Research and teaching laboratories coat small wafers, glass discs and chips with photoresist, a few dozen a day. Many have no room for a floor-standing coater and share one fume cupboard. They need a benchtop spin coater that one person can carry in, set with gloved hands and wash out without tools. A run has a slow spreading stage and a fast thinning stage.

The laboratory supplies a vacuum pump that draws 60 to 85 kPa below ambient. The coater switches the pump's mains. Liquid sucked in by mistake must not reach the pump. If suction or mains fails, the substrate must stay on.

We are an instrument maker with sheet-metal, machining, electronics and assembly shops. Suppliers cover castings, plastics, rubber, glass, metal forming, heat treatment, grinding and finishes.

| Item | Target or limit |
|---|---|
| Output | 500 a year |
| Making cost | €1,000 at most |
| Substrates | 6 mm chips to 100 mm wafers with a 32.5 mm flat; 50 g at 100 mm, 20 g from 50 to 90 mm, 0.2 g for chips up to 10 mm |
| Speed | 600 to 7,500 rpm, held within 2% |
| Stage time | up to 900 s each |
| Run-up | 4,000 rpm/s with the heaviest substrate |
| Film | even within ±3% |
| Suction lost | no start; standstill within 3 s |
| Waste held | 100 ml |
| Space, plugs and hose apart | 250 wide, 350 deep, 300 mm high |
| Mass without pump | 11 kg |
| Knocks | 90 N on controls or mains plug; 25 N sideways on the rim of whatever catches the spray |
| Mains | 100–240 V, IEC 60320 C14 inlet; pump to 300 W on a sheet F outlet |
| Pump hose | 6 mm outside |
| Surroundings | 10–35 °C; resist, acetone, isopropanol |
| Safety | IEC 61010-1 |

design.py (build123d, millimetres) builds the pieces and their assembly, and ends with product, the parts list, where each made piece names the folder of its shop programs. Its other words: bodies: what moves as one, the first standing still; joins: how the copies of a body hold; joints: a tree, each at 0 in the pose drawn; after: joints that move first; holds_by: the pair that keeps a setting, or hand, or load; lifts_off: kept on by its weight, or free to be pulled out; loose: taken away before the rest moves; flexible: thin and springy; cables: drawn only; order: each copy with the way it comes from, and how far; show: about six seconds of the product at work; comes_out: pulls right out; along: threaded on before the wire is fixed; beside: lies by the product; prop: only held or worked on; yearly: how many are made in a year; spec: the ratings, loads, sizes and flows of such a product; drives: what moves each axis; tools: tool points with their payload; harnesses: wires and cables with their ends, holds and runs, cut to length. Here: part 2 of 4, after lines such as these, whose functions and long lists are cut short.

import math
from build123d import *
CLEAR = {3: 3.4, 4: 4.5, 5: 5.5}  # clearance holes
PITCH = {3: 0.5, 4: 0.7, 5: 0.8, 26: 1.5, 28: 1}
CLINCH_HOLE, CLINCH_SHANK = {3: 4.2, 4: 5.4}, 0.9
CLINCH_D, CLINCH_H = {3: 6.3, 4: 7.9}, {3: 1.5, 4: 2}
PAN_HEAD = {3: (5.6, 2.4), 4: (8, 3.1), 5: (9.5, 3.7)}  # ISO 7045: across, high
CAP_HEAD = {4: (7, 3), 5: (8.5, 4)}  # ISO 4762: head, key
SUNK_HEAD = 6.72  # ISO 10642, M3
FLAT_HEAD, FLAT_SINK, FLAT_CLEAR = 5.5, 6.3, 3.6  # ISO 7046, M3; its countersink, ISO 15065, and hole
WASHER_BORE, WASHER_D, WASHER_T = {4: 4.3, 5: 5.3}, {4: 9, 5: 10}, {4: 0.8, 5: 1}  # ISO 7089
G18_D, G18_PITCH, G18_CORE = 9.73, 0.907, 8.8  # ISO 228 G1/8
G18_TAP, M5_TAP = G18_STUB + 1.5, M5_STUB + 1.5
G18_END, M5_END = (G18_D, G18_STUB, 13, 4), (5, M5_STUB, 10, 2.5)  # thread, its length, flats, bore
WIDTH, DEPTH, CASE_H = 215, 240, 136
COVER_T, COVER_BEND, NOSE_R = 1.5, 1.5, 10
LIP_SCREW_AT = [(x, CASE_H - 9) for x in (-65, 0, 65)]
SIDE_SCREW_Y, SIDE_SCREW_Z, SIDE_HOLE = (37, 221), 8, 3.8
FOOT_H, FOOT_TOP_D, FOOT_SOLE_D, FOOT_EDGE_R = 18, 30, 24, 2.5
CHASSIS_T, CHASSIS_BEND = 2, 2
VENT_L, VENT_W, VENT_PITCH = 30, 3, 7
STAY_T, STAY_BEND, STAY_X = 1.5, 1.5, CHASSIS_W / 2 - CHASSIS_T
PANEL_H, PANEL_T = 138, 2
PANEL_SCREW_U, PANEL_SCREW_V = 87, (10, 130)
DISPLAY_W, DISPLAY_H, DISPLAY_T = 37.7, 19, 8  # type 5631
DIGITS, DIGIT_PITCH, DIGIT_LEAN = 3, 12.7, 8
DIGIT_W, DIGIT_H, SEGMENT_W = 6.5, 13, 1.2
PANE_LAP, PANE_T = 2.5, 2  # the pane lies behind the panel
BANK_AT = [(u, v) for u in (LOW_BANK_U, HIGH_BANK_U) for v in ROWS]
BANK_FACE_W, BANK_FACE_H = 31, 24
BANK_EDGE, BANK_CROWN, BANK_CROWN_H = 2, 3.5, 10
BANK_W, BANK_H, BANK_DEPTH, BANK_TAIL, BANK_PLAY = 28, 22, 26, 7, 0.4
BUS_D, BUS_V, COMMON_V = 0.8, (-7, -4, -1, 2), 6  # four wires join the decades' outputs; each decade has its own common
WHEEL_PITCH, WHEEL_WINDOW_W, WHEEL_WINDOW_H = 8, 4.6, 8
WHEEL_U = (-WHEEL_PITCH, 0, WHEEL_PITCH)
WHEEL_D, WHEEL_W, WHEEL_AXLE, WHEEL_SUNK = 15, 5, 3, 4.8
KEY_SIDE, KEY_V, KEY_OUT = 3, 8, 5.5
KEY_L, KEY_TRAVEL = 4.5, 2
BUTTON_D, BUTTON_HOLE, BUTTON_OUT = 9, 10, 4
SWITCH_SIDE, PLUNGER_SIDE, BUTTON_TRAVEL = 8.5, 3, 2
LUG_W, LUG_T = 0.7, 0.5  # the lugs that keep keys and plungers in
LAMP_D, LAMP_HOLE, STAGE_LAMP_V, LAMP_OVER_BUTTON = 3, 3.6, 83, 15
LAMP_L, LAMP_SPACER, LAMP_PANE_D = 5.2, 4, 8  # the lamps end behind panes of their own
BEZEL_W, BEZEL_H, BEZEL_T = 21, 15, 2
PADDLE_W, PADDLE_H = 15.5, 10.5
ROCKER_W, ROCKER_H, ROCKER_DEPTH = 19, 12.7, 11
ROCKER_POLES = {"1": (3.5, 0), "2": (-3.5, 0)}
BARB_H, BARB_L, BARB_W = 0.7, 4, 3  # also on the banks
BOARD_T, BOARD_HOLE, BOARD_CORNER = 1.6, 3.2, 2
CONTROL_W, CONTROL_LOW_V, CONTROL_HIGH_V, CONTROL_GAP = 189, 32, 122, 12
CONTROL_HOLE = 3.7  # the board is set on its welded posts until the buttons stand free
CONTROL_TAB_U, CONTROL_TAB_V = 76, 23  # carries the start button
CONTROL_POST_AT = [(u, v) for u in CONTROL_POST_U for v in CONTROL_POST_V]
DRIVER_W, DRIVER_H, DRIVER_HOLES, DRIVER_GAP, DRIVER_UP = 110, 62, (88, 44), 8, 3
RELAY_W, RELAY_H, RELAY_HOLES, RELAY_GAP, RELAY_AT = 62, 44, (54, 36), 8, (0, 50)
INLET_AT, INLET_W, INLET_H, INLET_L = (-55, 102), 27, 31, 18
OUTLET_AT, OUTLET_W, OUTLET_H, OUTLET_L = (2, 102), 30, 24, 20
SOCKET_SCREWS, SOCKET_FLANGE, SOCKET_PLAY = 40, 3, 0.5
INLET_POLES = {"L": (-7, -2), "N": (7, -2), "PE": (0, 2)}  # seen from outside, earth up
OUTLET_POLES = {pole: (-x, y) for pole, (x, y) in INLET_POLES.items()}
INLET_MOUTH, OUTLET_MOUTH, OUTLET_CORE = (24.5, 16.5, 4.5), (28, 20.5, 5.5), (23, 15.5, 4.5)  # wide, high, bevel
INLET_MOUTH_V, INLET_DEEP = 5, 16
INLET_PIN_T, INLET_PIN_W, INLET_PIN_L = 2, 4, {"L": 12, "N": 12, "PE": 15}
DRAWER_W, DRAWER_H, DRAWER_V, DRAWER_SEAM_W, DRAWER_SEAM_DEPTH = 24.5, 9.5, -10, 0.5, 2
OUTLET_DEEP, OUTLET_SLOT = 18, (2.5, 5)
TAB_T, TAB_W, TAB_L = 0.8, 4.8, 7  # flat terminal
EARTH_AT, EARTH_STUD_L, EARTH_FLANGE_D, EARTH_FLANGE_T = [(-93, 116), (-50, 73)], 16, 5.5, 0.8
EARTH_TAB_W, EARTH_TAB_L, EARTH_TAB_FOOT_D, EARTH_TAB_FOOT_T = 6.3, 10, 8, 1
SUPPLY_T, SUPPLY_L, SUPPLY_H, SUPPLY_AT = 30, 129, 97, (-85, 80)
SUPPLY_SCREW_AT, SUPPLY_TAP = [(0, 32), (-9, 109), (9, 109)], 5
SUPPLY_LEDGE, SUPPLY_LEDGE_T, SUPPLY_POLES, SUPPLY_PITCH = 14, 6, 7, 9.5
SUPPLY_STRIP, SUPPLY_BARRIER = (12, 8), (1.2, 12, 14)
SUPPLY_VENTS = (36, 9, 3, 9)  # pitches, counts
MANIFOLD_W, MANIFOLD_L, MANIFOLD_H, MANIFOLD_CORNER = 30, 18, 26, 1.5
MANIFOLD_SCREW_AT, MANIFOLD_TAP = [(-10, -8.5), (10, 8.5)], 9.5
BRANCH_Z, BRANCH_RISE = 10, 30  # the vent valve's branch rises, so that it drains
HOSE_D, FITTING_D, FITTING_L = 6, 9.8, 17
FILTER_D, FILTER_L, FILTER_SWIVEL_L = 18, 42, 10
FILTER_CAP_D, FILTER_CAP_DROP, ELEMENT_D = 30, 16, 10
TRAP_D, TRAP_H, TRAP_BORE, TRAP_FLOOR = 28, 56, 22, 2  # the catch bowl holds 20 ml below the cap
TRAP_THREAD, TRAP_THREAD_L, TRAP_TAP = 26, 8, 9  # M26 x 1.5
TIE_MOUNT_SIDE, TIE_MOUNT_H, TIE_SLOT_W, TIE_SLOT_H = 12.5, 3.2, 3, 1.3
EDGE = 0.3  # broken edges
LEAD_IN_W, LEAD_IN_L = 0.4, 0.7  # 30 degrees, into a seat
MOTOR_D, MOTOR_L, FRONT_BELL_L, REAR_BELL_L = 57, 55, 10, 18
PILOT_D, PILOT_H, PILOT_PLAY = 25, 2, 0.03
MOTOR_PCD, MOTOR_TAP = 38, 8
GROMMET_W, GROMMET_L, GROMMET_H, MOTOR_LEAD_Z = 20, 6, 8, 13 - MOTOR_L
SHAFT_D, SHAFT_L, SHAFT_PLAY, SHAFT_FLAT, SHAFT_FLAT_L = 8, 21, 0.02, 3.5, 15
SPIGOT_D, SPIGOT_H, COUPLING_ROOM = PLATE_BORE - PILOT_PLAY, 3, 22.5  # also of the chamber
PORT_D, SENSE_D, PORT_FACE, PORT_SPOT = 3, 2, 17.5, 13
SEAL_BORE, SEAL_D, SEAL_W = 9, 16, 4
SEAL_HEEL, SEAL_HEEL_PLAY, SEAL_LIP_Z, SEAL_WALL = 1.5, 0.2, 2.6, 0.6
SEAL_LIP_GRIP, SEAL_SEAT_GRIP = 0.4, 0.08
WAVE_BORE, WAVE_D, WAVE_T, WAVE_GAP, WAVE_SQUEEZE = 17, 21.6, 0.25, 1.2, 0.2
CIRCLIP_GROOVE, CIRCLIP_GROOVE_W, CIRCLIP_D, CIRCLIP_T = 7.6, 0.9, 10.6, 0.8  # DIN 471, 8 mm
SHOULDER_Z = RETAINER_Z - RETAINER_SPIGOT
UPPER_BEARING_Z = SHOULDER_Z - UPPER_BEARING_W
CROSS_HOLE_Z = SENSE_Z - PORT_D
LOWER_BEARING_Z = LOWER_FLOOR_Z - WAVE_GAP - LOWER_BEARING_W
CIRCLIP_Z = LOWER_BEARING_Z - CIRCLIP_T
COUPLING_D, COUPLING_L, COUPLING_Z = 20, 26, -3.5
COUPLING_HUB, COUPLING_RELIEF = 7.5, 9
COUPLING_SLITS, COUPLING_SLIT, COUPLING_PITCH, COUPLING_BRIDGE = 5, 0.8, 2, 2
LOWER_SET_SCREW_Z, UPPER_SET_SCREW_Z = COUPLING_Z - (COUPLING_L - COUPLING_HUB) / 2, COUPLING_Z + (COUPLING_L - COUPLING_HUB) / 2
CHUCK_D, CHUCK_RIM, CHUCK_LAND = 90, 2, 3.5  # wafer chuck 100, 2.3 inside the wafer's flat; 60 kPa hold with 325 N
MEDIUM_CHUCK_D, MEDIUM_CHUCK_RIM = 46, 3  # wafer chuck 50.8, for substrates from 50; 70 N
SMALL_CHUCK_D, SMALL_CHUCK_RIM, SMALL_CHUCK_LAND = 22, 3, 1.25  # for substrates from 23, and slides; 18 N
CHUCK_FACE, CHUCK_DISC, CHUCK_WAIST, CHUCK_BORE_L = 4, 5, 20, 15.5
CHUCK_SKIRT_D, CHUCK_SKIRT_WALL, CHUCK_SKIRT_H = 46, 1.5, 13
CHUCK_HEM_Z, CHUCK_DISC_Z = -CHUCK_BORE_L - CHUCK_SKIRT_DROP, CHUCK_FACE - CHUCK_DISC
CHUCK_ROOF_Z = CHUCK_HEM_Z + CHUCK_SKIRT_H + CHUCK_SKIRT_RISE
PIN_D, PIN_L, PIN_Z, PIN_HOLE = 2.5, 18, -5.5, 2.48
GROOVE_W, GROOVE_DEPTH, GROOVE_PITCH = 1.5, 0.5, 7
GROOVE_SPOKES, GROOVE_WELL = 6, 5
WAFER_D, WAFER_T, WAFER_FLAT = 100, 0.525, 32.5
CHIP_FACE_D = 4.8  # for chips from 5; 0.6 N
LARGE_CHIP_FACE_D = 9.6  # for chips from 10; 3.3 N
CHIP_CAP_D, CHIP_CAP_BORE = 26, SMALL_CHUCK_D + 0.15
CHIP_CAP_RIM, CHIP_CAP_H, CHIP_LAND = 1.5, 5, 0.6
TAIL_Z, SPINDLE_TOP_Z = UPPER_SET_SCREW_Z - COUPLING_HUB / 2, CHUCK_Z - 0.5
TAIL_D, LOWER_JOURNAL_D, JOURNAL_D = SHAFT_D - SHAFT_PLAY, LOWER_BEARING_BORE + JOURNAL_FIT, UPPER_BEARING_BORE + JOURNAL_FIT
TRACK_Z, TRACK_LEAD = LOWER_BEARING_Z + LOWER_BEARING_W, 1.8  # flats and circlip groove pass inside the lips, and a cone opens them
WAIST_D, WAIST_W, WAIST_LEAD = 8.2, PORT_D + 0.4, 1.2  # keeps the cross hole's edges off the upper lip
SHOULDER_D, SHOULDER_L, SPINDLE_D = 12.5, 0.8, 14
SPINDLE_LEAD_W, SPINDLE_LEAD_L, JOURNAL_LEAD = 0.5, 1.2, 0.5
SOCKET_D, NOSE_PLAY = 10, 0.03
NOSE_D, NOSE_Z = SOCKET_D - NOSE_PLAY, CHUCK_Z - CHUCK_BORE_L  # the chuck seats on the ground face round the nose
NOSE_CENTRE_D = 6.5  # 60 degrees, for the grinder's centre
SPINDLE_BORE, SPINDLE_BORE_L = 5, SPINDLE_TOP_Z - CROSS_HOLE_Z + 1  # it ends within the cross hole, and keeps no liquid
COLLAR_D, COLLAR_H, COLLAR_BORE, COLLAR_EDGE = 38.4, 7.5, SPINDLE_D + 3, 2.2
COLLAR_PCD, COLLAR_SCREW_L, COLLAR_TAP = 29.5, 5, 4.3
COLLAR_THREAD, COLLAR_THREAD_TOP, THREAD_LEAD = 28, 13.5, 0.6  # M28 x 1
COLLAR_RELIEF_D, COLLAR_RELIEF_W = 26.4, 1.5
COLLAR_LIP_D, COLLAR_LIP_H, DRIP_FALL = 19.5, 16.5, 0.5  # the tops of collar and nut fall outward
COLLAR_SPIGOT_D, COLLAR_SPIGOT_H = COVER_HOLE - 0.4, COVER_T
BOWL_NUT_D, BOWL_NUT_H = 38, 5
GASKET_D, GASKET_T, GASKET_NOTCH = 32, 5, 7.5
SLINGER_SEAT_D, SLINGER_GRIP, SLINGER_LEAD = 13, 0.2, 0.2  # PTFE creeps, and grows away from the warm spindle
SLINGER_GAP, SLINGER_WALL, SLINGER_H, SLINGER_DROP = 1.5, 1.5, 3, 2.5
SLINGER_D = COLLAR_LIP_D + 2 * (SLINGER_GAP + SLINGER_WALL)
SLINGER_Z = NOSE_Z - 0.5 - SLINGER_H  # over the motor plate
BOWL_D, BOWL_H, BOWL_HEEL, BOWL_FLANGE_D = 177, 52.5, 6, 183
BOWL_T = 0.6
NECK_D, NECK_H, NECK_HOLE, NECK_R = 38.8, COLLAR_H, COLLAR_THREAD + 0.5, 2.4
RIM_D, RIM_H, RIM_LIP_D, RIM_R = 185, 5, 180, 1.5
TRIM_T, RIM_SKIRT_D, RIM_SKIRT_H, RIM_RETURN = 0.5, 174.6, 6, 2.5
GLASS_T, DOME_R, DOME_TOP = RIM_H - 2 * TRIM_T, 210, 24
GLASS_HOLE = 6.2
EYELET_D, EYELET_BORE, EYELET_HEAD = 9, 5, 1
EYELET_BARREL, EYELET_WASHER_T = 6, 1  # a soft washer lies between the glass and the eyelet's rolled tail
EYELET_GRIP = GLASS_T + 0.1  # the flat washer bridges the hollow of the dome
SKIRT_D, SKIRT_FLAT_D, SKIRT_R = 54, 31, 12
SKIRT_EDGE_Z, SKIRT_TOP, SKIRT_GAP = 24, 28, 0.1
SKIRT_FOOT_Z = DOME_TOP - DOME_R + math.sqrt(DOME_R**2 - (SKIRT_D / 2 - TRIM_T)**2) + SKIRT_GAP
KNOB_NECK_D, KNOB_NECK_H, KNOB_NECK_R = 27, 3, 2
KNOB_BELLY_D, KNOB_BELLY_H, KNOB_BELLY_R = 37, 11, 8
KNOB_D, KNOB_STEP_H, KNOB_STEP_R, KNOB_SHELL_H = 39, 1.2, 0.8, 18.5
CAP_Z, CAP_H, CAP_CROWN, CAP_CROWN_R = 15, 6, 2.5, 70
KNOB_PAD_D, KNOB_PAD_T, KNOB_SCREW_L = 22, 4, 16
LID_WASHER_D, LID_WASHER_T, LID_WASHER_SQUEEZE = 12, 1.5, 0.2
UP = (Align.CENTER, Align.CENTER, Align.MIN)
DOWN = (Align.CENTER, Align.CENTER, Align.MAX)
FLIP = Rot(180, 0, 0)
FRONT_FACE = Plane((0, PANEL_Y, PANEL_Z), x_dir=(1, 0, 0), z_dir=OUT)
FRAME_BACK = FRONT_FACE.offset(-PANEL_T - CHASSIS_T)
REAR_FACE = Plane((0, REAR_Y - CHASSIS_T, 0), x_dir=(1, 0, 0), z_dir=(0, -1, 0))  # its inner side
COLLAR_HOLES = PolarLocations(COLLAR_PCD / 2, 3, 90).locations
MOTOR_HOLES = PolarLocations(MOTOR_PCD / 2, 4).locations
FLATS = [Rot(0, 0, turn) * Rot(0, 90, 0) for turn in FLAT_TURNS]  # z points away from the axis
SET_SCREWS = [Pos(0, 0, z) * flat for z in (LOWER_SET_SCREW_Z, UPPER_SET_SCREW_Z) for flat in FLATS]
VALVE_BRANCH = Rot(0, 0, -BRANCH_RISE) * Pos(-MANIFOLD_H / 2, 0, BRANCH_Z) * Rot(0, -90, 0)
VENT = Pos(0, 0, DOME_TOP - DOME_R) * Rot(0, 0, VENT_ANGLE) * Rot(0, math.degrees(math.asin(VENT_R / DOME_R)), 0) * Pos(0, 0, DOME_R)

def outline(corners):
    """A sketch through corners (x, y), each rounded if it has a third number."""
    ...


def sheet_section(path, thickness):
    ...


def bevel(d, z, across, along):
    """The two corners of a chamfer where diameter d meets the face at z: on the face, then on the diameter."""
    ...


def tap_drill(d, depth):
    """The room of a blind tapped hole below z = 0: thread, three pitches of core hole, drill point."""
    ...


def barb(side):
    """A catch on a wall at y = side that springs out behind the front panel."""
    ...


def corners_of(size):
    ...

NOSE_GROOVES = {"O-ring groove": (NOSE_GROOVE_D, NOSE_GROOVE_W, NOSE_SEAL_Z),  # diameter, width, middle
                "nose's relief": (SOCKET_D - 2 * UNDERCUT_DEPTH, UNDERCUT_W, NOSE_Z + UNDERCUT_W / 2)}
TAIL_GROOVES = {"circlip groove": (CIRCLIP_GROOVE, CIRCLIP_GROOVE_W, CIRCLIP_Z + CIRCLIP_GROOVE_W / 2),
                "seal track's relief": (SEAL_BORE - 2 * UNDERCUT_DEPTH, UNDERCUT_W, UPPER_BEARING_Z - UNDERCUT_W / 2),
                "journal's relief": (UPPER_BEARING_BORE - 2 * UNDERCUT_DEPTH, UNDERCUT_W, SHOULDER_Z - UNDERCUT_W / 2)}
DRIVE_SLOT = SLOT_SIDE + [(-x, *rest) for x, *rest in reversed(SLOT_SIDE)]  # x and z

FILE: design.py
def spindle_nose(stock=0):
    """From the top down past the seats of chuck and slinger, with stock on the diameter and the face that are ground."""
    nose, seat = NOSE_D + stock, NOSE_Z + stock / 2
    return [(NOSE_D / 2 - SPINDLE_LEAD_W, SPINDLE_TOP_Z), (nose / 2, SPINDLE_TOP_Z - SPINDLE_LEAD_L * (1 + stock / 2 / SPINDLE_LEAD_W)),
            (nose / 2, seat), *bevel(SLINGER_SEAT_D, seat, -EDGE - stock / 2, -EDGE - stock / 2),
            (SLINGER_SEAT_D / 2, SLINGER_Z), (SPINDLE_D / 2, SLINGER_Z)]


def spindle_tail(stock=0):
    """Coupling seat, lower journal, seal track and upper journal, from the lower end up to the shoulder."""
    tail, lower, track, journal = (d + stock for d in (TAIL_D, LOWER_JOURNAL_D, SEAL_BORE, JOURNAL_D))
    return [(TAIL_D / 2 - SPINDLE_LEAD_W, TAIL_Z), (tail / 2, TAIL_Z + SPINDLE_LEAD_L * (1 + stock / 2 / SPINDLE_LEAD_W)),
            (tail / 2, CIRCLIP_Z), (lower / 2, LOWER_BEARING_Z), (lower / 2, TRACK_Z), (track / 2, TRACK_Z + TRACK_LEAD),
            (track / 2, UPPER_BEARING_Z), (journal / 2, UPPER_BEARING_Z + JOURNAL_LEAD), (journal / 2, SHOULDER_Z),
            (SHOULDER_D / 2, SHOULDER_Z), (SPINDLE_D / 2, SHOULDER_Z + SHOULDER_L)]


def waist_flank(side, stock=0):
    """From the seal track in to the waist: side 1 is the upper flank, -1 the lower."""
    lead = WAIST_LEAD * (1 + stock / (SEAL_BORE - WAIST_D))
    return [((SEAL_BORE + stock) / 2, CROSS_HOLE_Z + side * (WAIST_W / 2 + lead)), (WAIST_D / 2, CROSS_HOLE_Z + side * WAIST_W / 2)]


def make_spindle():
    """A vee leads the chuck's pin into the slot that drives it; air leaves the bore by a cross hole into the gallery."""
    with BuildPart() as spindle:
        revolve(Plane.XZ * outline([(0, TAIL_Z), *spindle_tail(), *spindle_nose()[::-1], (0, SPINDLE_TOP_Z)]), Axis.Z)
        with BuildSketch(Plane.XZ):
            for d, width, z in (NOSE_GROOVES | TAIL_GROOVES).values():
                with Locations((d / 2, z)):
                    Rectangle(d / 2, width, align=(Align.MIN, Align.CENTER))
        revolve(axis=Axis.Z, mode=Mode.SUBTRACT)
        revolve(Plane.XZ * outline(waist_flank(1, EDGE) + waist_flank(-1, EDGE)[::-1]), Axis.Z, mode=Mode.SUBTRACT)
        with Locations(Pos(0, 0, CROSS_HOLE_Z) * Rot(90, 0, 0)):
            Hole(PORT_D / 2)
        with Locations((0, 0, SPINDLE_TOP_Z)):
            CounterSinkHole(SPINDLE_BORE / 2, NOSE_CENTRE_D / 2, SPINDLE_BORE_L, counter_sink_angle=60)
        extrude(Plane.XZ * outline(DRIVE_SLOT), amount=SPINDLE_D, both=True, mode=Mode.SUBTRACT)
        with Locations((0, 0, UPPER_SET_SCREW_Z)), Locations(FLATS), Locations((0, 0, SHAFT_FLAT)):
            Box(COUPLING_HUB, SHAFT_D, SHAFT_D, align=UP, mode=Mode.SUBTRACT)
    return spindle.part


SLINGER_BORE = SLINGER_SEAT_D - SLINGER_GRIP
SLINGER_ROOF = [(SPINDLE_D / 2, SLINGER_H), (SLINGER_D / 2, SLINGER_WALL)]
SLINGER_INSIDE = [(SLINGER_D / 2 - SLINGER_WALL, -SLINGER_DROP), (SLINGER_D / 2 - SLINGER_WALL, 0),
                  *bevel(SLINGER_BORE, 0, SLINGER_LEAD, 2 * SLINGER_LEAD), (SLINGER_BORE / 2, SLINGER_H)]


def make_slinger():
    """Grips the spindle and roofs the gap round it, also with the chuck off: what runs down the spindle drips outside the collar's lip."""
    with BuildPart() as slinger:
        revolve(Plane.XZ * outline([(SLINGER_D / 2, -SLINGER_DROP), *SLINGER_ROOF[::-1], *SLINGER_INSIDE[::-1]]), Axis.Z)
    return slinger.part


COLLAR_TOP = [(COLLAR_LIP_D / 2, COLLAR_LIP_H), (COLLAR_LIP_D / 2, COLLAR_THREAD_TOP + DRIP_FALL, 0.5),
              *bevel(COLLAR_THREAD, COLLAR_THREAD_TOP, -THREAD_LEAD, -THREAD_LEAD), (COLLAR_THREAD / 2, COLLAR_H),
              *bevel(COLLAR_D, COLLAR_H, -COLLAR_EDGE, -COLLAR_EDGE)]
COLLAR_FOOT = [*bevel(COLLAR_SPIGOT_D, -COLLAR_SPIGOT_H, -EDGE, EDGE), (COLLAR_SPIGOT_D / 2, 0), *bevel(COLLAR_D, 0, -EDGE, EDGE)]


def make_bowl_collar():
    """Centres the bowl's neck and earths it on the shoulder under its thread; it is screwed to the cover from inside."""
    with BuildPart() as collar:
        revolve(Plane.XZ * outline([*COLLAR_TOP, *COLLAR_FOOT[::-1], (0, -COLLAR_SPIGOT_H), (0, COLLAR_LIP_H)]), Axis.Z)
        Hole(COLLAR_BORE / 2)
        with BuildSketch(Plane.XZ):
            with Locations((COLLAR_RELIEF_D / 2, COLLAR_H)):
                Rectangle(COLLAR_THREAD - COLLAR_RELIEF_D, COLLAR_RELIEF_W, align=Align.MIN)
        revolve(axis=Axis.Z, mode=Mode.SUBTRACT)
        with Locations([place * FLIP for place in COLLAR_HOLES]):
            add(tap_drill(3, COLLAR_TAP), mode=Mode.SUBTRACT)
    return collar.part


BOWL_NUT_FOOT = bevel(BOWL_NUT_D, 0, -EDGE, EDGE)
BOWL_NUT_TOP = [(COLLAR_THREAD / 2 + THREAD_LEAD, BOWL_NUT_H), *bevel(BOWL_NUT_D, BOWL_NUT_H - DRIP_FALL, -EDGE, -EDGE)]


def make_bowl_nut():
    """A knurled ring that clamps the bowl's neck on the collar, finger tight; the chuck's skirt keeps resist off it."""
    with BuildPart() as nut:
        revolve(Plane.XZ * outline([(0, 0), *BOWL_NUT_FOOT, *BOWL_NUT_TOP[::-1], (0, BOWL_NUT_H)]), Axis.Z)
        Hole(COLLAR_THREAD / 2)
    return nut.part


def make_deck_gasket():
    """Closed-cell EPDM, squeezed by 28% between bearing retainer and cover: it shuts the bowl's vapour out of the case."""
    with BuildPart() as gasket:
        with BuildSketch():
            Circle(GASKET_D / 2)
            Circle(COLLAR_BORE / 2, mode=Mode.SUBTRACT)
            with Locations(COLLAR_HOLES):  # round the collar's screws, and over the retainer's
                Circle(GASKET_NOTCH / 2, mode=Mode.SUBTRACT)
        extrude(amount=GASKET_T)
    return gasket.part


CHUCK_HEM = bevel(CHUCK_SKIRT_D, CHUCK_HEM_Z, -EDGE, EDGE)
CHUCK_ROOF = [(CHUCK_SKIRT_D / 2, CHUCK_HEM_Z + CHUCK_SKIRT_H), (CHUCK_WAIST / 2, CHUCK_ROOF_Z)]
CHUCK_RECESS = [(CHUCK_SKIRT_D / 2 - CHUCK_SKIRT_WALL, z) for z in (CHUCK_HEM_Z, -CHUCK_BORE_L)]
CHUCK_SOCKET = [*bevel(SOCKET_D, -CHUCK_BORE_L, SPINDLE_LEAD_W, SPINDLE_LEAD_L), (SOCKET_D / 2, 0)]


def groove_radii(d, land):
    """The rings on a face of d, from its outer land inward."""
    outer = d / 2 - land - GROOVE_W / 2
    return [outer - k * GROOVE_PITCH for k in range(math.ceil((outer - GROOVE_WELL) / GROOVE_PITCH))]


def vacuum_chuck(d, rim, land):
    """Grooved face of d on a hub whose skirt overhangs the bowl's neck and nut, and throws drips into the bowl."""
    rings = groove_radii(d, land)
    with BuildPart() as chuck:
        disc = [(CHUCK_WAIST / 2, CHUCK_DISC_Z), (d / 2, CHUCK_FACE - rim), (d / 2, CHUCK_FACE), (0, CHUCK_FACE), (0, 0)]
        revolve(Plane.XZ * outline(CHUCK_HEM + CHUCK_ROOF + disc + CHUCK_SOCKET[::-1] + CHUCK_RECESS[::-1]), Axis.Z)
        chamfer(chuck.edges().filter_by(GeomType.CIRCLE).sort_by(Axis.Z)[-1], EDGE)
        Hole(PORT_D / 2)
        with BuildSketch(Plane.XY.offset(CHUCK_FACE)):
            for radius in rings:
                Circle(radius + GROOVE_W / 2)
                Circle(radius - GROOVE_W / 2, mode=Mode.SUBTRACT)
            with PolarLocations(max(rings) / 2, GROOVE_SPOKES):
                Rectangle(max(rings), GROOVE_W)
            Circle(GROOVE_WELL / 2)
        extrude(amount=-GROOVE_DEPTH, mode=Mode.SUBTRACT)
        with Locations(Pos(0, 0, PIN_Z) * Rot(90, 0, 0)):
            Hole(PIN_HOLE / 2)
    return chuck.part


def make_chuck():
    return vacuum_chuck(CHUCK_D, CHUCK_RIM, CHUCK_LAND)


def make_medium_chuck():
    return vacuum_chuck(MEDIUM_CHUCK_D, MEDIUM_CHUCK_RIM, CHUCK_LAND)


def make_small_chuck():
    return vacuum_chuck(SMALL_CHUCK_D, SMALL_CHUCK_RIM, SMALL_CHUCK_LAND)


CHIP_CAP_HEM = bevel(CHIP_CAP_D, -SMALL_CHUCK_RIM, -EDGE, EDGE)
CHIP_CAP_CUP = [*bevel(CHIP_CAP_BORE, -SMALL_CHUCK_RIM, LEAD_IN_W, LEAD_IN_L), (CHIP_CAP_BORE / 2, 0)]


def chip_cone(d):
    return [(d / 2, CHIP_CAP_H), (CHIP_CAP_D / 2, CHIP_CAP_RIM)]


def chip_cap(d):
    """Shuts the small chuck's grooves, and leads the vacuum to a recess in a face of d."""
    with BuildPart() as cap:
        revolve(Plane.XZ * outline([(0, CHIP_CAP_H), *chip_cone(d), *CHIP_CAP_HEM[::-1], *CHIP_CAP_CUP, (0, 0)]), Axis.Z)
        with Locations((0, 0, CHIP_CAP_H)):
            CounterBoreHole(PORT_D / 2, d / 2 - CHIP_LAND, GROOVE_DEPTH)
    return cap.part


def make_chip_cap():
    return chip_cap(CHIP_FACE_D)


def make_large_chip_cap():
    return chip_cap(LARGE_CHIP_FACE_D)


def manifold_corners(stock=0):
    """Clockwise from the upper right, with stock all round; a facet for the vent valve takes the upper left corner."""
    x, y, r = MANIFOLD_W / 2 + stock, MANIFOLD_H / 2 + stock, MANIFOLD_CORNER + stock
    sin, cos = math.sin(math.radians(BRANCH_RISE)), math.cos(math.radians(BRANCH_RISE))
    return [(x, y, r), (x, -y, r), (-x, -y, r), (-x, (y - x * cos) / sin, r), (y * (sin - 1) / cos, y, r)]


def make_manifold():
    """Inside the rear wall: M5 from the chamber's hose through to G1/8 for the filter outside, M5 branch to the vent valve."""
    with BuildPart() as manifold:
        extrude(outline(manifold_corners()[::-1]), amount=MANIFOLD_L)
        with Locations(FLIP):
            CounterBoreHole(5 / 2, G18_CORE / 2, MANIFOLD_L - M5_TAP)
            Hole(G18_D / 2, G18_TAP)
        with Locations(VALVE_BRANCH):
            Cylinder((5 - PITCH[5]) / 2, MANIFOLD_H / 2, align=DOWN, mode=Mode.SUBTRACT)
            Cylinder(5 / 2, M5_TAP, align=DOWN, mode=Mode.SUBTRACT)
        with Locations([Pos(*at) * FLIP for at in MANIFOLD_SCREW_AT]):
            add(tap_drill(4, MANIFOLD_TAP), mode=Mode.SUBTRACT)
    return manifold.part


# ---------------------------------------------------------------- bowl and lid
BOWL_PATH = [(NECK_HOLE / 2, NECK_H), (NECK_D / 2, NECK_H, NECK_R), (NECK_D / 2, 0, NECK_R), (BOWL_D / 2, 0, BOWL_HEEL),
             (BOWL_D / 2, BOWL_H - BOWL_T, 2 * BOWL_T), (BOWL_FLANGE_D / 2, BOWL_H - BOWL_T)]
RIM_PATH = [(RIM_SKIRT_D / 2 - RIM_RETURN, -RIM_SKIRT_H), (RIM_SKIRT_D / 2, -RIM_SKIRT_H, RIM_R), (RIM_SKIRT_D / 2, 0, RIM_R - TRIM_T),
            (RIM_D / 2, 0, RIM_R), (RIM_D / 2, RIM_H, RIM_R), (RIM_LIP_D / 2, RIM_H)]
SKIRT_PATH = [(SKIRT_D / 2, SKIRT_FOOT_Z - SKIRT_TOP), (SKIRT_D / 2, SKIRT_EDGE_Z - SKIRT_TOP, RIM_R), (SKIRT_FLAT_D / 2, 0, SKIRT_R), (CLEAR[5] / 2, 0)]
KNOB_PATH = [(CLEAR[5] / 2, 0), (SKIRT_FLAT_D / 2, 0, KNOB_STEP_R), (KNOB_NECK_D / 2, KNOB_NECK_H, KNOB_NECK_R),
             (KNOB_BELLY_D / 2, KNOB_BELLY_H, KNOB_BELLY_R), (KNOB_BELLY_D / 2, CAP_Z - KNOB_STEP_H, KNOB_STEP_R),
             (KNOB_D / 2, CAP_Z, KNOB_STEP_R), (KNOB_D / 2, KNOB_SHELL_H)]
CAP_R = KNOB_D / 2 + TRIM_T
CAP_PATH = [(CAP_R, 0), (CAP_R, CAP_H, RIM_R), (CAP_R / 2, CAP_H + CAP_CROWN, CAP_CROWN_R), (0, CAP_H + CAP_CROWN)]


def make_bowl():
    with BuildPart() as bowl:
        revolve(Plane.XZ * sheet_section(BOWL_PATH, BOWL_T), Axis.Z)
    return bowl.part


def dome_arc(radius, brim_z):
    """Start, middle and end of a face of the glass, from the axis down to its flat brim."""
    centre = DOME_TOP - DOME_R
    end = math.acos((brim_z - centre) / radius)
    return [(radius * math.sin(a), centre + radius * math.cos(a)) for a in (0, end / 2, end)]


def make_lid_glass():
    edge, low, high = RIM_D / 2 - TRIM_T, TRIM_T, RIM_H - TRIM_T
    over, under = dome_arc(DOME_R, high), dome_arc(DOME_R - GLASS_T, low)
    with BuildPart() as glass:
        with BuildSketch(Plane.XZ):
            with BuildLine():
                ThreePointArc(*over)
                FilletPolyline(over[2], (edge, high), (edge, low), under[2], radius=RIM_R - TRIM_T)
                ThreePointArc(*under)
                Line(under[0], over[0])
            make_face()
        revolve(axis=Axis.Z)
        with Locations(Pos(0, 0, DOME_TOP), VENT):
            Cylinder(GLASS_HOLE / 2, 3 * GLASS_T, mode=Mode.SUBTRACT)
    return glass.part


def make_lid_rim():
    """Its top lip is rolled over the glass; its skirt centres the lid in the bowl."""
    with BuildPart() as rim:
        revolve(Plane.XZ * sheet_section(RIM_PATH, TRIM_T), Axis.Z)
    return rim.part


def make_vent_eyelet():
    bore, barrel, tail = EYELET_BORE / 2, EYELET_BARREL / 2, -EYELET_GRIP - EYELET_WASHER_T
    with BuildPart() as eyelet:
        section = outline([(bore, EYELET_HEAD, 0.5), (EYELET_D / 2, EYELET_HEAD, 0.7), (EYELET_D / 2, 0), (barrel, 0), (barrel, tail),
                           (barrel + 0.9, tail), (barrel + 0.9, tail - 0.5), (bore, tail - 0.5)])
        revolve(Plane.XZ * section, Axis.Z)
    return eyelet.part


def make_knob_skirt():
    with BuildPart() as skirt:
        revolve(Plane.XZ * sheet_section(SKIRT_PATH, TRIM_T), Axis.Z)
    return skirt.part


def make_knob_shell():
    with BuildPart() as shell:
        revolve(Plane.XZ * sheet_section(KNOB_PATH, BOWL_T), Axis.Z)
    return shell.part


def make_knob_cap():
    with BuildPart() as cap:
        revolve(Plane.XZ * sheet_section(CAP_PATH, TRIM_T), Axis.Z)
    return cap.part


def make_ring(bore, outside, height):
    with BuildPart() as ring:
        Cylinder(outside / 2, height, align=UP)
        Hole(bore / 2)
    return ring.part


def make_knob_pad():
    return make_ring(5, KNOB_PAD_D, KNOB_PAD_T)


def make_lid_washer():
    return make_ring(5, LID_WASHER_D, LID_WASHER_T)


# ---------------------------------------------------------------- boards
def make_control_board():
    """Behind the panel, top side toward it; the pushwheel banks pass through its windows."""
    half = CONTROL_W / 2
    with BuildPart() as board:
        with BuildSketch():
            Polygon((-half, CONTROL_LOW_V), (CONTROL_TAB_U, CONTROL_LOW_V), (CONTROL_TAB_U, CONTROL_TAB_V),
                    (half, CONTROL_TAB_V), (half, CONTROL_HIGH_V), (-half, CONTROL_HIGH_V), align=None)
            fillet(vertices(), BOARD_CORNER)
            with Locations(BANK_AT):
                RectangleRounded(BANK_W + 2, BANK_H + 2, 1, mode=Mode.SUBTRACT)
            with Locations(CONTROL_POST_AT):
                Circle(CONTROL_HOLE / 2, mode=Mode.SUBTRACT)
        extrude(amount=BOARD_T)
    return board.part


def make_driver_board():
    with BuildPart() as board:
        with BuildSketch():
            with Locations((0, DRIVER_UP)):
                RectangleRounded(DRIVER_W, DRIVER_H, BOARD_CORNER)
            with Locations(corners_of(DRIVER_HOLES)):
                Circle(BOARD_HOLE / 2, mode=Mode.SUBTRACT)
        extrude(amount=BOARD_T)
    return board.part


def make_relay_board():
    with BuildPart() as board:
        with BuildSketch():
            RectangleRounded(RELAY_W, RELAY_H, BOARD_CORNER)
            with Locations(corners_of(RELAY_HOLES)):
                Circle(BOARD_HOLE / 2, mode=Mode.SUBTRACT)
        extrude(amount=BOARD_T)
    return board.part


# ---------------------------------------------------------------- bought: fasteners
def cross_head_screw(d, length, head, top, recess):
    """head: its profile, from the shank outward and round to the top."""
    with BuildPart() as screw:
        revolve(Plane.XZ * outline([(0, -length), (0.38 * d, -length), (d / 2, 0.12 * d - length), *head, (0, top)]), Axis.Z)
        wing = outline([(-d / 2, top), (-d / 8, top - recess), (d / 8, top - recess), (d / 2, top)])
        for plane in (Plane.XZ, Plane.YZ):
            extrude(plane * wing, amount=d / 9, both=True, mode=Mode.SUBTRACT)
    return screw.part


def make_pan_screw(d, length, head=None):
    across, high = head or PAN_HEAD[d]
    profile = [(d / 2, 0), (across / 2, 0), (across / 2, 0.55 * high, 0.4 * high), (0.27 * across, high, high)]
    return cross_head_screw(d, length, profile, high, 0.7 * high)


def make_flat_screw(d, length):
    head = [(d / 2, (d - FLAT_SINK) / 2), (FLAT_HEAD / 2, (FLAT_HEAD - FLAT_SINK) / 2), (FLAT_HEAD / 2, 0)]
    return cross_head_screw(d, length, head, 0, 0.6 * d)


def make_cap_screw(d, length):
    across, key = CAP_HEAD[d]
    with BuildPart() as screw:
        Cylinder(across / 2, d, align=UP)
        Cylinder(d / 2, length, align=DOWN)
        ends = screw.edges().filter_by(GeomType.CIRCLE).sort_by(Axis.Z)
        chamfer([ends[0], ends[-1]], d / 10)
        with BuildSketch(Plane.XY.offset(d)):
            RegularPolygon(key / 2, 6, major_radius=False)
        extrude(amount=-0.55 * d, mode=Mode.SUBTRACT)
    return screw.part


def make_sunk_screw(d, length):
    with BuildPart() as screw:
        revolve(Plane.XZ * outline([(0, -length), (d / 2, -length), (d / 2, (d - SUNK_HEAD) / 2), (SUNK_HEAD / 2, 0), (0, 0)]), Axis.Z)
        with BuildSketch():
            RegularPolygon(d / 3, 6, major_radius=False)
        extrude(amount=-0.44 * d, mode=Mode.SUBTRACT)
    return screw.part


def make_set_screw(d, length):
    with BuildPart() as screw:
        Cylinder(d / 2, length, align=DOWN)
        chamfer(screw.edges().sort_by(Axis.Z)[0], 0.12 * d)
        with BuildSketch():
            RegularPolygon(d / 4, 6, major_radius=False)
        extrude(amount=-0.4 * d, mode=Mode.SUBTRACT)
    return screw.part


def make_nut(d, flats, height):
    with BuildPart() as nut:
        with BuildSketch():
            RegularPolygon(flats / 2, 6, major_radius=False)
        extrude(amount=height)
        Hole(d / 2)
    return nut.part


def make_washer(d):
    return make_ring(WASHER_BORE[d], WASHER_D[d], WASHER_T[d])


def make_clinch_nut(d):
    with BuildPart() as nut:
        Cylinder(CLINCH_D[d] / 2, CLINCH_H[d], align=UP)
        Cylinder(CLINCH_HOLE[d] / 2, CLINCH_SHANK, align=DOWN)
        Hole(d / 2)
    return nut.part


def make_hex_standoff(d, flats, height, thread):
    with BuildPart() as standoff:
        with BuildSketch():
            RegularPolygon(flats / 2, 6, major_radius=False)
        extrude(amount=height)
        Cylinder(d / 2, thread, align=DOWN)
        with Locations((0, 0, height)):
            Hole(d / 2, thread)
    return standoff.part


def make_tie_mount():
    with BuildPart() as mount:
        Box(TIE_MOUNT_SIDE, TIE_MOUNT_SIDE, 1, align=UP)
        Box(5, 7, TIE_MOUNT_H, align=UP)
        with Locations((0, 0, 1)):
            Box(TIE_MOUNT_SIDE, TIE_SLOT_W, TIE_SLOT_H, align=UP, mode=Mode.SUBTRACT)
    return mount.part


def make_pin(d, length):
    with BuildPart() as pin:
        Cylinder(d / 2, length, align=UP)
        chamfer(pin.edges().sort_by(Axis.Z)[-1], d / 10)
    return pin.part


def make_earth_stud():
    shank = make_pin(4, EARTH_STUD_L)
    with BuildPart() as stud:
        Cylinder(EARTH_FLANGE_D / 2, EARTH_FLANGE_T, align=UP)
        with Locations((0, 0, EARTH_FLANGE_T)):
            add(shank)
    return stud.part


def make_earth_tab():
    with BuildPart() as tab:
        Cylinder(EARTH_TAB_FOOT_D / 2, EARTH_TAB_FOOT_T, align=UP)
        Box(TAB_T, EARTH_TAB_W, EARTH_TAB_L, align=UP)
    return tab.part


# ---------------------------------------------------------------- bought: drive and vacuum line
def make_motor_case():
    """Stator stack between two end bells; the rear one holds the Hall sensors."""
    with BuildPart() as case:
        Cylinder(MOTOR_D / 2 - 0.5, MOTOR_L, align=DOWN)
        Cylinder(MOTOR_D / 2, FRONT_BELL_L, align=DOWN)
        with Locations((0, 0, -MOTOR_L)):
            Cylinder(MOTOR_D / 2, REAR_BELL_L, align=UP)
        Cylinder(SPIGOT_D / 2, PILOT_H, align=UP)
        with Locations((0, -MOTOR_D / 2, MOTOR_LEAD_Z)):
            Box(GROMMET_W, GROMMET_L, GROMMET_H)
        Cylinder(SHAFT_D / 2 + 0.04, 2 * (MOTOR_L - 4), mode=Mode.SUBTRACT)
        with Locations(MOTOR_HOLES):
            Hole(4 / 2, MOTOR_TAP)
    return case.part


def make_motor_shaft():
    with BuildPart() as shaft:
        with Locations((0, 0, SHAFT_L)):
            Cylinder(TAIL_D / 2, SHAFT_L + MOTOR_L - 5, align=DOWN)
        with Locations((0, 0, SHAFT_L - SHAFT_FLAT_L / 2)), Locations(FLATS), Locations((0, 0, SHAFT_FLAT)):
            Box(SHAFT_FLAT_L, SHAFT_D, SHAFT_D, align=UP, mode=Mode.SUBTRACT)
    return shaft.part


def make_coupling():
    """Crossed pairs of slits let the motor's shaft and the spindle each run in their own bearings."""
    slits = [Pos(0, 0, COUPLING_Z + (k - (COUPLING_SLITS - 1) / 2) * COUPLING_PITCH) * Rot(0, 0, 90 * k) for k in range(COUPLING_SLITS)]
    with BuildPart() as coupling:
        with Locations((0, 0, COUPLING_Z)):
            Cylinder(COUPLING_D / 2, COUPLING_L)
            Cylinder(COUPLING_RELIEF / 2, COUPLING_L - 2 * COUPLING_HUB, mode=Mode.SUBTRACT)
            Hole(SHAFT_D / 2)
        with Locations(slits), GridLocations(COUPLING_D + COUPLING_BRIDGE, 0, 2, 1):
            Box(COUPLING_D, 2 * COUPLING_D, COUPLING_SLIT, mode=Mode.SUBTRACT)
        with Locations(SET_SCREWS):
            Cylinder(4 / 2, COUPLING_D, align=UP, mode=Mode.SUBTRACT)
    return coupling.part


def make_lip_seal():
    """Its back lies on z = 0, toward the vacuum, so that the air outside presses the lip on; the lip's end flares."""
    lip, heel, outside = (SEAL_BORE - SEAL_LIP_GRIP) / 2, (SEAL_BORE + SEAL_HEEL_PLAY) / 2, (SEAL_D + SEAL_SEAT_GRIP) / 2
    tip = SEAL_W - EDGE
    with BuildPart() as seal:
        case = [(heel, 0), *bevel(2 * outside, 0, -EDGE, 2 * EDGE), (outside, SEAL_W), (outside - SEAL_WALL, SEAL_W), (outside - SEAL_WALL, SEAL_HEEL, EDGE)]
        flap = [(heel + SEAL_WALL, SEAL_HEEL, EDGE), (lip + SEAL_WALL, SEAL_LIP_Z), (heel + SEAL_WALL, tip), (heel, tip), (lip, SEAL_LIP_Z), (heel, SEAL_HEEL)]
        revolve(Plane.XZ * outline(case + flap), Axis.Z)
    return seal.part


def make_o_ring(bore, cord):
    with BuildPart() as ring:
        Torus((bore + cord) / 2, cord / 2)
    return ring.part


def make_wave_washer():
    # Three waves, 1.9 high when free, drawn just higher than the gap in which they sit
    swing = (WAVE_GAP + WAVE_SQUEEZE - WAVE_T) / 2
    turns = [math.radians(a) for a in range(0, 360, 15)]
    rims = [Edge.make_spline([Vector(d / 2 * math.cos(a), d / 2 * math.sin(a), swing * math.cos(3 * a) - WAVE_T / 2) for a in turns], periodic=True) for d in (WAVE_BORE, WAVE_D)]
    with BuildPart() as washer:
        add(Solid.extrude(Face.make_surface_from_curves(*rims), (0, 0, WAVE_T)))
    return washer.part


def make_circlip():
    with BuildPart() as clip:
        with BuildSketch():
            Circle(CIRCLIP_D / 2)
            with Locations((CIRCLIP_D / 2, 0)):
                with GridLocations(0, 3.4, 1, 2):
                    Circle(1.4)
                    Circle(0.6, mode=Mode.SUBTRACT)
                Rectangle(CIRCLIP_D / 2, 0.8, mode=Mode.SUBTRACT)
            Circle(CIRCLIP_GROOVE / 2, mode=Mode.SUBTRACT)
        extrude(amount=CIRCLIP_T)
    return clip.part


def make_wafer():
    flat = math.sqrt(WAFER_D**2 - WAFER_FLAT**2) / 2
    with BuildPart() as wafer:
        with BuildSketch():
            Circle(WAFER_D / 2)
            with Locations((0, -flat)):
                Rectangle(WAFER_D, WAFER_D, align=(Align.CENTER, Align.MAX), mode=Mode.SUBTRACT)
        extrude(amount=WAFER_T)
    return wafer.part

def make_screw_in(thread, stub, flats, bore, d, length, through=False):
    """A vacuum part on a threaded stub and a hexagon; one that is open through ends in a push-in collet."""
    hexagon, collet = 5, 3 if through else 0
    with BuildPart() as part:
        with Locations((0, 0, hexagon)):
            Cylinder(d / 2, length - hexagon - collet, align=UP)
        chamfer(part.edges().sort_by(Axis.Z)[-1], d / 20)
        with BuildSketch():
            RegularPolygon(flats / 2, 6, major_radius=False)
        extrude(amount=hexagon)
        Cylinder(thread / 2, stub, align=DOWN)
        if through:
            with Locations((0, 0, length)):
                Cylinder(HOSE_D / 2 + 1, collet, align=DOWN)
                Cylinder(HOSE_D / 2 + 2.5, collet / 2, align=DOWN)
        Cylinder(bore / 2, 2 * (length if through else hexagon), mode=Mode.SUBTRACT)
    return part.part


FILTER_CAP = Pos(0, -FILTER_CAP_DROP, (FILTER_SWIVEL_L + FILTER_L) / 2) * Rot(-90, 0, 0)  # its underside, z up


def make_line_filter():
    """Its head stands on a swivel behind the case; what is sucked in at the chuck drops into the bowl under its cap."""
    thread, stub, flats, bore = G18_END
    middle, aside = FILTER_CAP.position.Z, (ELEMENT_D + TRAP_BORE) / 4
    with BuildPart() as head:
        with Locations(FILTER_CAP):
            Cylinder(FILTER_CAP_D / 2, FILTER_CAP_DROP + FILTER_D / 2 + 2, align=UP)
        fillet(head.edges().sort_by(Axis.Y)[-1], 1.5)
        with Locations((0, 0, FILTER_SWIVEL_L)):
            Cylinder(FILTER_D / 2, FILTER_L - FILTER_SWIVEL_L, align=UP)
        with BuildSketch():
            RegularPolygon(flats / 2, 6, major_radius=False)
        extrude(amount=FILTER_SWIVEL_L)
        Cylinder(thread / 2, stub, align=DOWN)
        with Locations((0, 0, FILTER_L)):
            CounterBoreHole(bore / 2, thread / 2, G18_TAP, FILTER_L - middle)
        Hole(bore / 2, middle - aside)
        with Locations(FILTER_CAP):
            Hole(TRAP_THREAD / 2, TRAP_TAP)
            Cylinder(ELEMENT_D / 2, TRAP_TAP, align=UP)
            with Locations((0, aside), (0, 0)):  # down into the bowl, and up through the element
                Hole(bore / 2, FILTER_CAP_DROP + bore / 2 + EDGE)
    return head.part


def make_catch_bowl():
    """Clear, so that its level shows; it unscrews by hand."""
    with BuildPart() as bowl:
        Cylinder(TRAP_D / 2, TRAP_H, align=DOWN)
        fillet(bowl.edges().sort_by(Axis.Z)[0], TRAP_FLOOR)
        Cylinder(TRAP_THREAD / 2, TRAP_THREAD_L, align=UP)
        with Locations((0, 0, TRAP_THREAD_L)):
            Hole(TRAP_BORE / 2, TRAP_THREAD_L + TRAP_H - TRAP_FLOOR)
    return bowl.part


# ---------------------------------------------------------------- bought: panel parts
def make_display():
    lean = math.tan(math.radians(DIGIT_LEAN))
    with BuildPart() as display:
        Box(DISPLAY_W, DISPLAY_H, DISPLAY_T, align=UP)
        with BuildSketch(Plane.XY.offset(DISPLAY_T)):
            with GridLocations(DIGIT_PITCH, 0, DIGITS, 1):
                with Locations([(lean * v, v) for v in (-DIGIT_H / 2, 0, DIGIT_H / 2)]):
                    Rectangle(DIGIT_W - 1.4 * SEGMENT_W, SEGMENT_W)
                with Locations([(u + lean * v, v) for u, v in corners_of((DIGIT_W, DIGIT_H / 2))]):
                    Rectangle(SEGMENT_W, DIGIT_H / 2 - SEGMENT_W, rotation=-DIGIT_LEAN)
                with Locations((DIGIT_W / 2 + SEGMENT_W, -DIGIT_H / 2)):
                    Circle(SEGMENT_W / 2)
        extrude(amount=-0.5, mode=Mode.SUBTRACT)
    return display.part


def make_pushwheel_case():
    """Three decade switches between two end caps."""
    half, crown = BANK_FACE_H / 2, BANK_CROWN_H / 2
    key_foot = KEY_OUT - KEY_L
    with BuildPart() as case:
        face = outline([(-half, 0), (half, 0), (half, BANK_EDGE), (crown + 0.8, BANK_CROWN - 0.8), (crown, BANK_CROWN),
                        (-crown, BANK_CROWN), (-crown - 0.8, BANK_CROWN - 0.8), (-half, BANK_EDGE)])
        extrude(Plane.YZ * face, amount=BANK_FACE_W / 2, both=True)
        with Locations((0, 0, BANK_EDGE - 0.5)), GridLocations(WHEEL_PITCH, 0, 4, 1):
            Box(0.3, BANK_FACE_H, BANK_CROWN, align=UP, mode=Mode.SUBTRACT)  # seams
        Box(BANK_W, BANK_H, BANK_DEPTH, align=DOWN)
        with GridLocations(BANK_W - BARB_W, 0, 2, 1), PolarLocations(0, 2):
            add(barb(BANK_H / 2))
        with Locations([(0, v, BUS_D - BANK_DEPTH - BANK_TAIL) for v in BUS_V]):
            Cylinder(BUS_D / 2, 2 * (WHEEL_PITCH + 2 * BUS_D), rotation=(0, 90, 0))
        with Locations([(u, 0) for u in WHEEL_U]):
            with Locations((0, 0, -BANK_DEPTH)):
                Box(1, BANK_H - 4, BANK_TAIL, align=DOWN)  # solder tail
            Box(WHEEL_WINDOW_W, WHEEL_WINDOW_H, BANK_CROWN, align=UP, mode=Mode.SUBTRACT)
            with Locations(Pos(0, 0, -WHEEL_SUNK) * Rot(0, 90, 0)):
                Cylinder(WHEEL_D / 2 + 0.2, WHEEL_W + 0.2, mode=Mode.SUBTRACT)
                Cylinder(WHEEL_AXLE / 2 - 0.05, WHEEL_W + 0.2)
            with Locations([(0, v, key_foot - KEY_TRAVEL) for v in (-KEY_V, KEY_V)]):
                Box(KEY_SIDE + 0.2, KEY_SIDE + 0.2, KEY_OUT, align=UP, mode=Mode.SUBTRACT)
                Box(KEY_SIDE + 2 * LUG_W + 0.2, KEY_SIDE + 0.2, KEY_TRAVEL + LUG_T, align=UP, mode=Mode.SUBTRACT)
    return case.part


def make_pushwheel_key():
    with BuildPart() as key:
        Box(KEY_SIDE, KEY_SIDE, KEY_L, align=UP)
        chamfer(key.edges().group_by(Axis.Z)[-1], 0.3)
        Box(KEY_SIDE + 2 * LUG_W, KEY_SIDE, LUG_T, align=UP)
    return key.part


def make_push_switch():
    with BuildPart() as switch:
        Box(SWITCH_SIDE, SWITCH_SIDE, SWITCH_SIDE, align=UP)
        with Locations((0, 0, 1)):
            Box(PLUNGER_SIDE + 0.1, PLUNGER_SIDE + 0.1, SWITCH_SIDE, align=UP, mode=Mode.SUBTRACT)
            Box(PLUNGER_SIDE + 2 * LUG_W + 0.1, PLUNGER_SIDE + 0.1, BUTTON_TRAVEL + LUG_T, align=UP, mode=Mode.SUBTRACT)
    return switch.part


def make_push_button():
    """Plunger and cap, from the same origin as the switch."""
    top = CONTROL_GAP + PANEL_T + BUTTON_OUT
    with BuildPart() as button:
        with Locations((0, 0, top)):
            Cylinder(BUTTON_D / 2, top - SWITCH_SIDE - BUTTON_TRAVEL - 0.2, align=DOWN)
        fillet(button.edges().sort_by(Axis.Z)[-1], 0.6)
        with Locations((0, 0, 1 + BUTTON_TRAVEL)):
            Box(PLUNGER_SIDE, PLUNGER_SIDE, SWITCH_SIDE, align=UP)
            Box(PLUNGER_SIDE + 2 * LUG_W, PLUNGER_SIDE, LUG_T, align=UP)
    return button.part


def make_rocker_case():
    with BuildPart() as case:
        Box(BEZEL_W, BEZEL_H, BEZEL_T, align=UP)
        chamfer(case.edges().group_by(Axis.Z)[-1], 0.5)
        Box(ROCKER_W, ROCKER_H, ROCKER_DEPTH, align=DOWN)
        with GridLocations(ROCKER_W / 2, 0, 2, 1), PolarLocations(0, 2):
            add(barb(ROCKER_H / 2))
        Box(PADDLE_W + 0.8, PADDLE_H + 0.2, 9, mode=Mode.SUBTRACT)
        Cylinder(0.95, ROCKER_H, rotation=(90, 0, 0))  # pivot
        with Locations([(x, y, -ROCKER_DEPTH) for x, y in ROCKER_POLES.values()]):
            Box(TAB_T, TAB_W, TAB_L, align=DOWN)
    return case.part


def make_rocker_paddle():
    half = PADDLE_W / 2
    with BuildPart() as paddle:
        with BuildSketch(Plane.XZ):
            add(outline([(-half, -2), (half, -2), (half, 1), (half - 0.6, 4.2, 0.4), (0, 3.1, 20), (0.6 - half, 4.2, 0.4), (-half, 1)]))
            Circle(1, mode=Mode.SUBTRACT)
        extrude(amount=PADDLE_H / 2, both=True)
    return paddle.part


def make_lamp():
    """A 3 mm LED on a spacer, its dome just behind its pane."""
    with BuildPart() as lamp:
        Cylinder(LAMP_D / 2, LAMP_SPACER + LAMP_L, align=UP)
        fillet(lamp.edges().sort_by(Axis.Z)[-1], 1.4)
        Cylinder(4 / 2, LAMP_SPACER + 1, align=UP)
    return lamp.part


def make_lamp_window():
    """A glass disc behind the panel; its ground side faces the lamp, and glows."""
    with BuildPart() as window:
        Cylinder(LAMP_PANE_D / 2, PANE_T, align=UP)
    return window.part


# ---------------------------------------------------------------- bought: mains parts
def socket_blank(wide, high, long, poles):
    """Flange on z = 0, body and tabs below it."""
    with BuildPart() as socket:
        with BuildSketch():
            RectangleRounded(wide + 3, high + 3, 3)
            SlotCenterToCenter(SOCKET_SCREWS, 10)
            with GridLocations(SOCKET_SCREWS, 0, 2, 1):
                Circle(CLEAR[3] / 2, mode=Mode.SUBTRACT)
        extrude(amount=SOCKET_FLANGE)
        with BuildSketch():
            RectangleRounded(wide, high, 2)
        extrude(amount=-long)
        with Locations([(x, y, -long) for x, y in poles.values()]):
            Box(TAB_T, TAB_W, TAB_L, align=DOWN)
    return socket.part


def coupler_face(wide, high, bevel):
    x, y = wide / 2, high / 2
    return outline([(-x, -y, 2), (x, -y, 2), (x, y - bevel), (x - bevel, y), (bevel - x, y), (-x, y - bevel)])


def make_mains_inlet():
    blank = socket_blank(INLET_W, INLET_H, INLET_L, INLET_POLES)
    with BuildPart() as inlet:
        add(blank)
        extrude(Pos(0, INLET_MOUTH_V, SOCKET_FLANGE) * coupler_face(*INLET_MOUTH), amount=-INLET_DEEP, mode=Mode.SUBTRACT)
        for pole, (x, y) in INLET_POLES.items():
            with Locations((x, y + INLET_MOUTH_V, SOCKET_FLANGE - INLET_DEEP)):
                Box(INLET_PIN_T, INLET_PIN_W, INLET_PIN_L[pole], align=UP)
        with BuildSketch(Plane.XY.offset(SOCKET_FLANGE)):
            with Locations((0, DRAWER_V)):
                Rectangle(DRAWER_W, DRAWER_H)
                Rectangle(DRAWER_W - 2 * DRAWER_SEAM_W, DRAWER_H - 2 * DRAWER_SEAM_W, mode=Mode.SUBTRACT)
        extrude(amount=-DRAWER_SEAM_DEPTH, mode=Mode.SUBTRACT)
    return inlet.part


def make_pump_outlet():
    blank = socket_blank(OUTLET_W, OUTLET_H, OUTLET_L, OUTLET_POLES)
    with BuildPart() as outlet:
        add(blank)
        with BuildSketch(Plane.XY.offset(SOCKET_FLANGE)):
            add(coupler_face(*OUTLET_MOUTH))
            add(coupler_face(*OUTLET_CORE), mode=Mode.SUBTRACT)
            with Locations(list(OUTLET_POLES.values())):
                Rectangle(*OUTLET_SLOT)
        extrude(amount=-OUTLET_DEEP, mode=Mode.SUBTRACT)
    return outlet.part


def make_power_supply():
    with BuildPart() as supply:
        Box(SUPPLY_T, SUPPLY_L, SUPPLY_H, align=(Align.CENTER, Align.MIN, Align.MIN))
        with Locations((-SUPPLY_LEDGE_T, 0, 0)):
            Box(SUPPLY_T, 2 * SUPPLY_LEDGE, SUPPLY_H, align=UP, mode=Mode.SUBTRACT)
        with Locations(Pos(SUPPLY_T / 2 - SUPPLY_LEDGE_T, SUPPLY_LEDGE / 2, SUPPLY_H / 2) * Rot(0, -90, 0)):
            Box(SUPPLY_POLES * SUPPLY_PITCH, *SUPPLY_STRIP, align=UP)  # barrier strip
            with GridLocations(SUPPLY_PITCH, 0, SUPPLY_POLES + 1, 1):
                Box(*SUPPLY_BARRIER, align=UP)
        with BuildSketch(Plane.YZ.offset(-SUPPLY_T / 2)):
            with Locations(((SUPPLY_L + SUPPLY_LEDGE) / 2, SUPPLY_H / 2)), GridLocations(*SUPPLY_VENTS):
                Rectangle(VENT_L, VENT_W)
        extrude(amount=1, mode=Mode.SUBTRACT)
        with Locations(SUPPLY_SCREW_AT):
            Cylinder(3 / 2, SUPPLY_TAP, align=UP, mode=Mode.SUBTRACT)
    return supply.part


# ---------------------------------------------------------------- assembly
CASE = Pos(0, 0, FOOT_H)
PANEL = CASE * FRONT_FACE.location
BOARD_FACE = PANEL * Pos(0, 0, -PANEL_T - CONTROL_GAP)
REAR = CASE * REAR_FACE.location
BEHIND = Pos(0, 0, -CHASSIS_T) * Rot(0, 180, 0)  # from the rear wall's inner side to its outer
SIDES = [CASE * Pos(side * WIDTH / 2, y, SIDE_SCREW_Z) * Rot(0, side * 90, 0) for side in (1, -1) for y in SIDE_SCREW_Y]
LIP_SEATS = [REAR * Pos(*at) * BEHIND * Pos(0, 0, COVER_T) for at in LIP_SCREW_AT]
FRAME_NUTS = [CASE * FRAME_BACK.location * Pos(u, min(PANEL_SCREW_V)) for u in (PANEL_SCREW_U, -PANEL_SCREW_U)]
TAB_NUTS = [CASE * FRAME_BACK.location * Pos(u, max(PANEL_SCREW_V), -STAY_T) for u in (PANEL_SCREW_U, -PANEL_SCREW_U)]
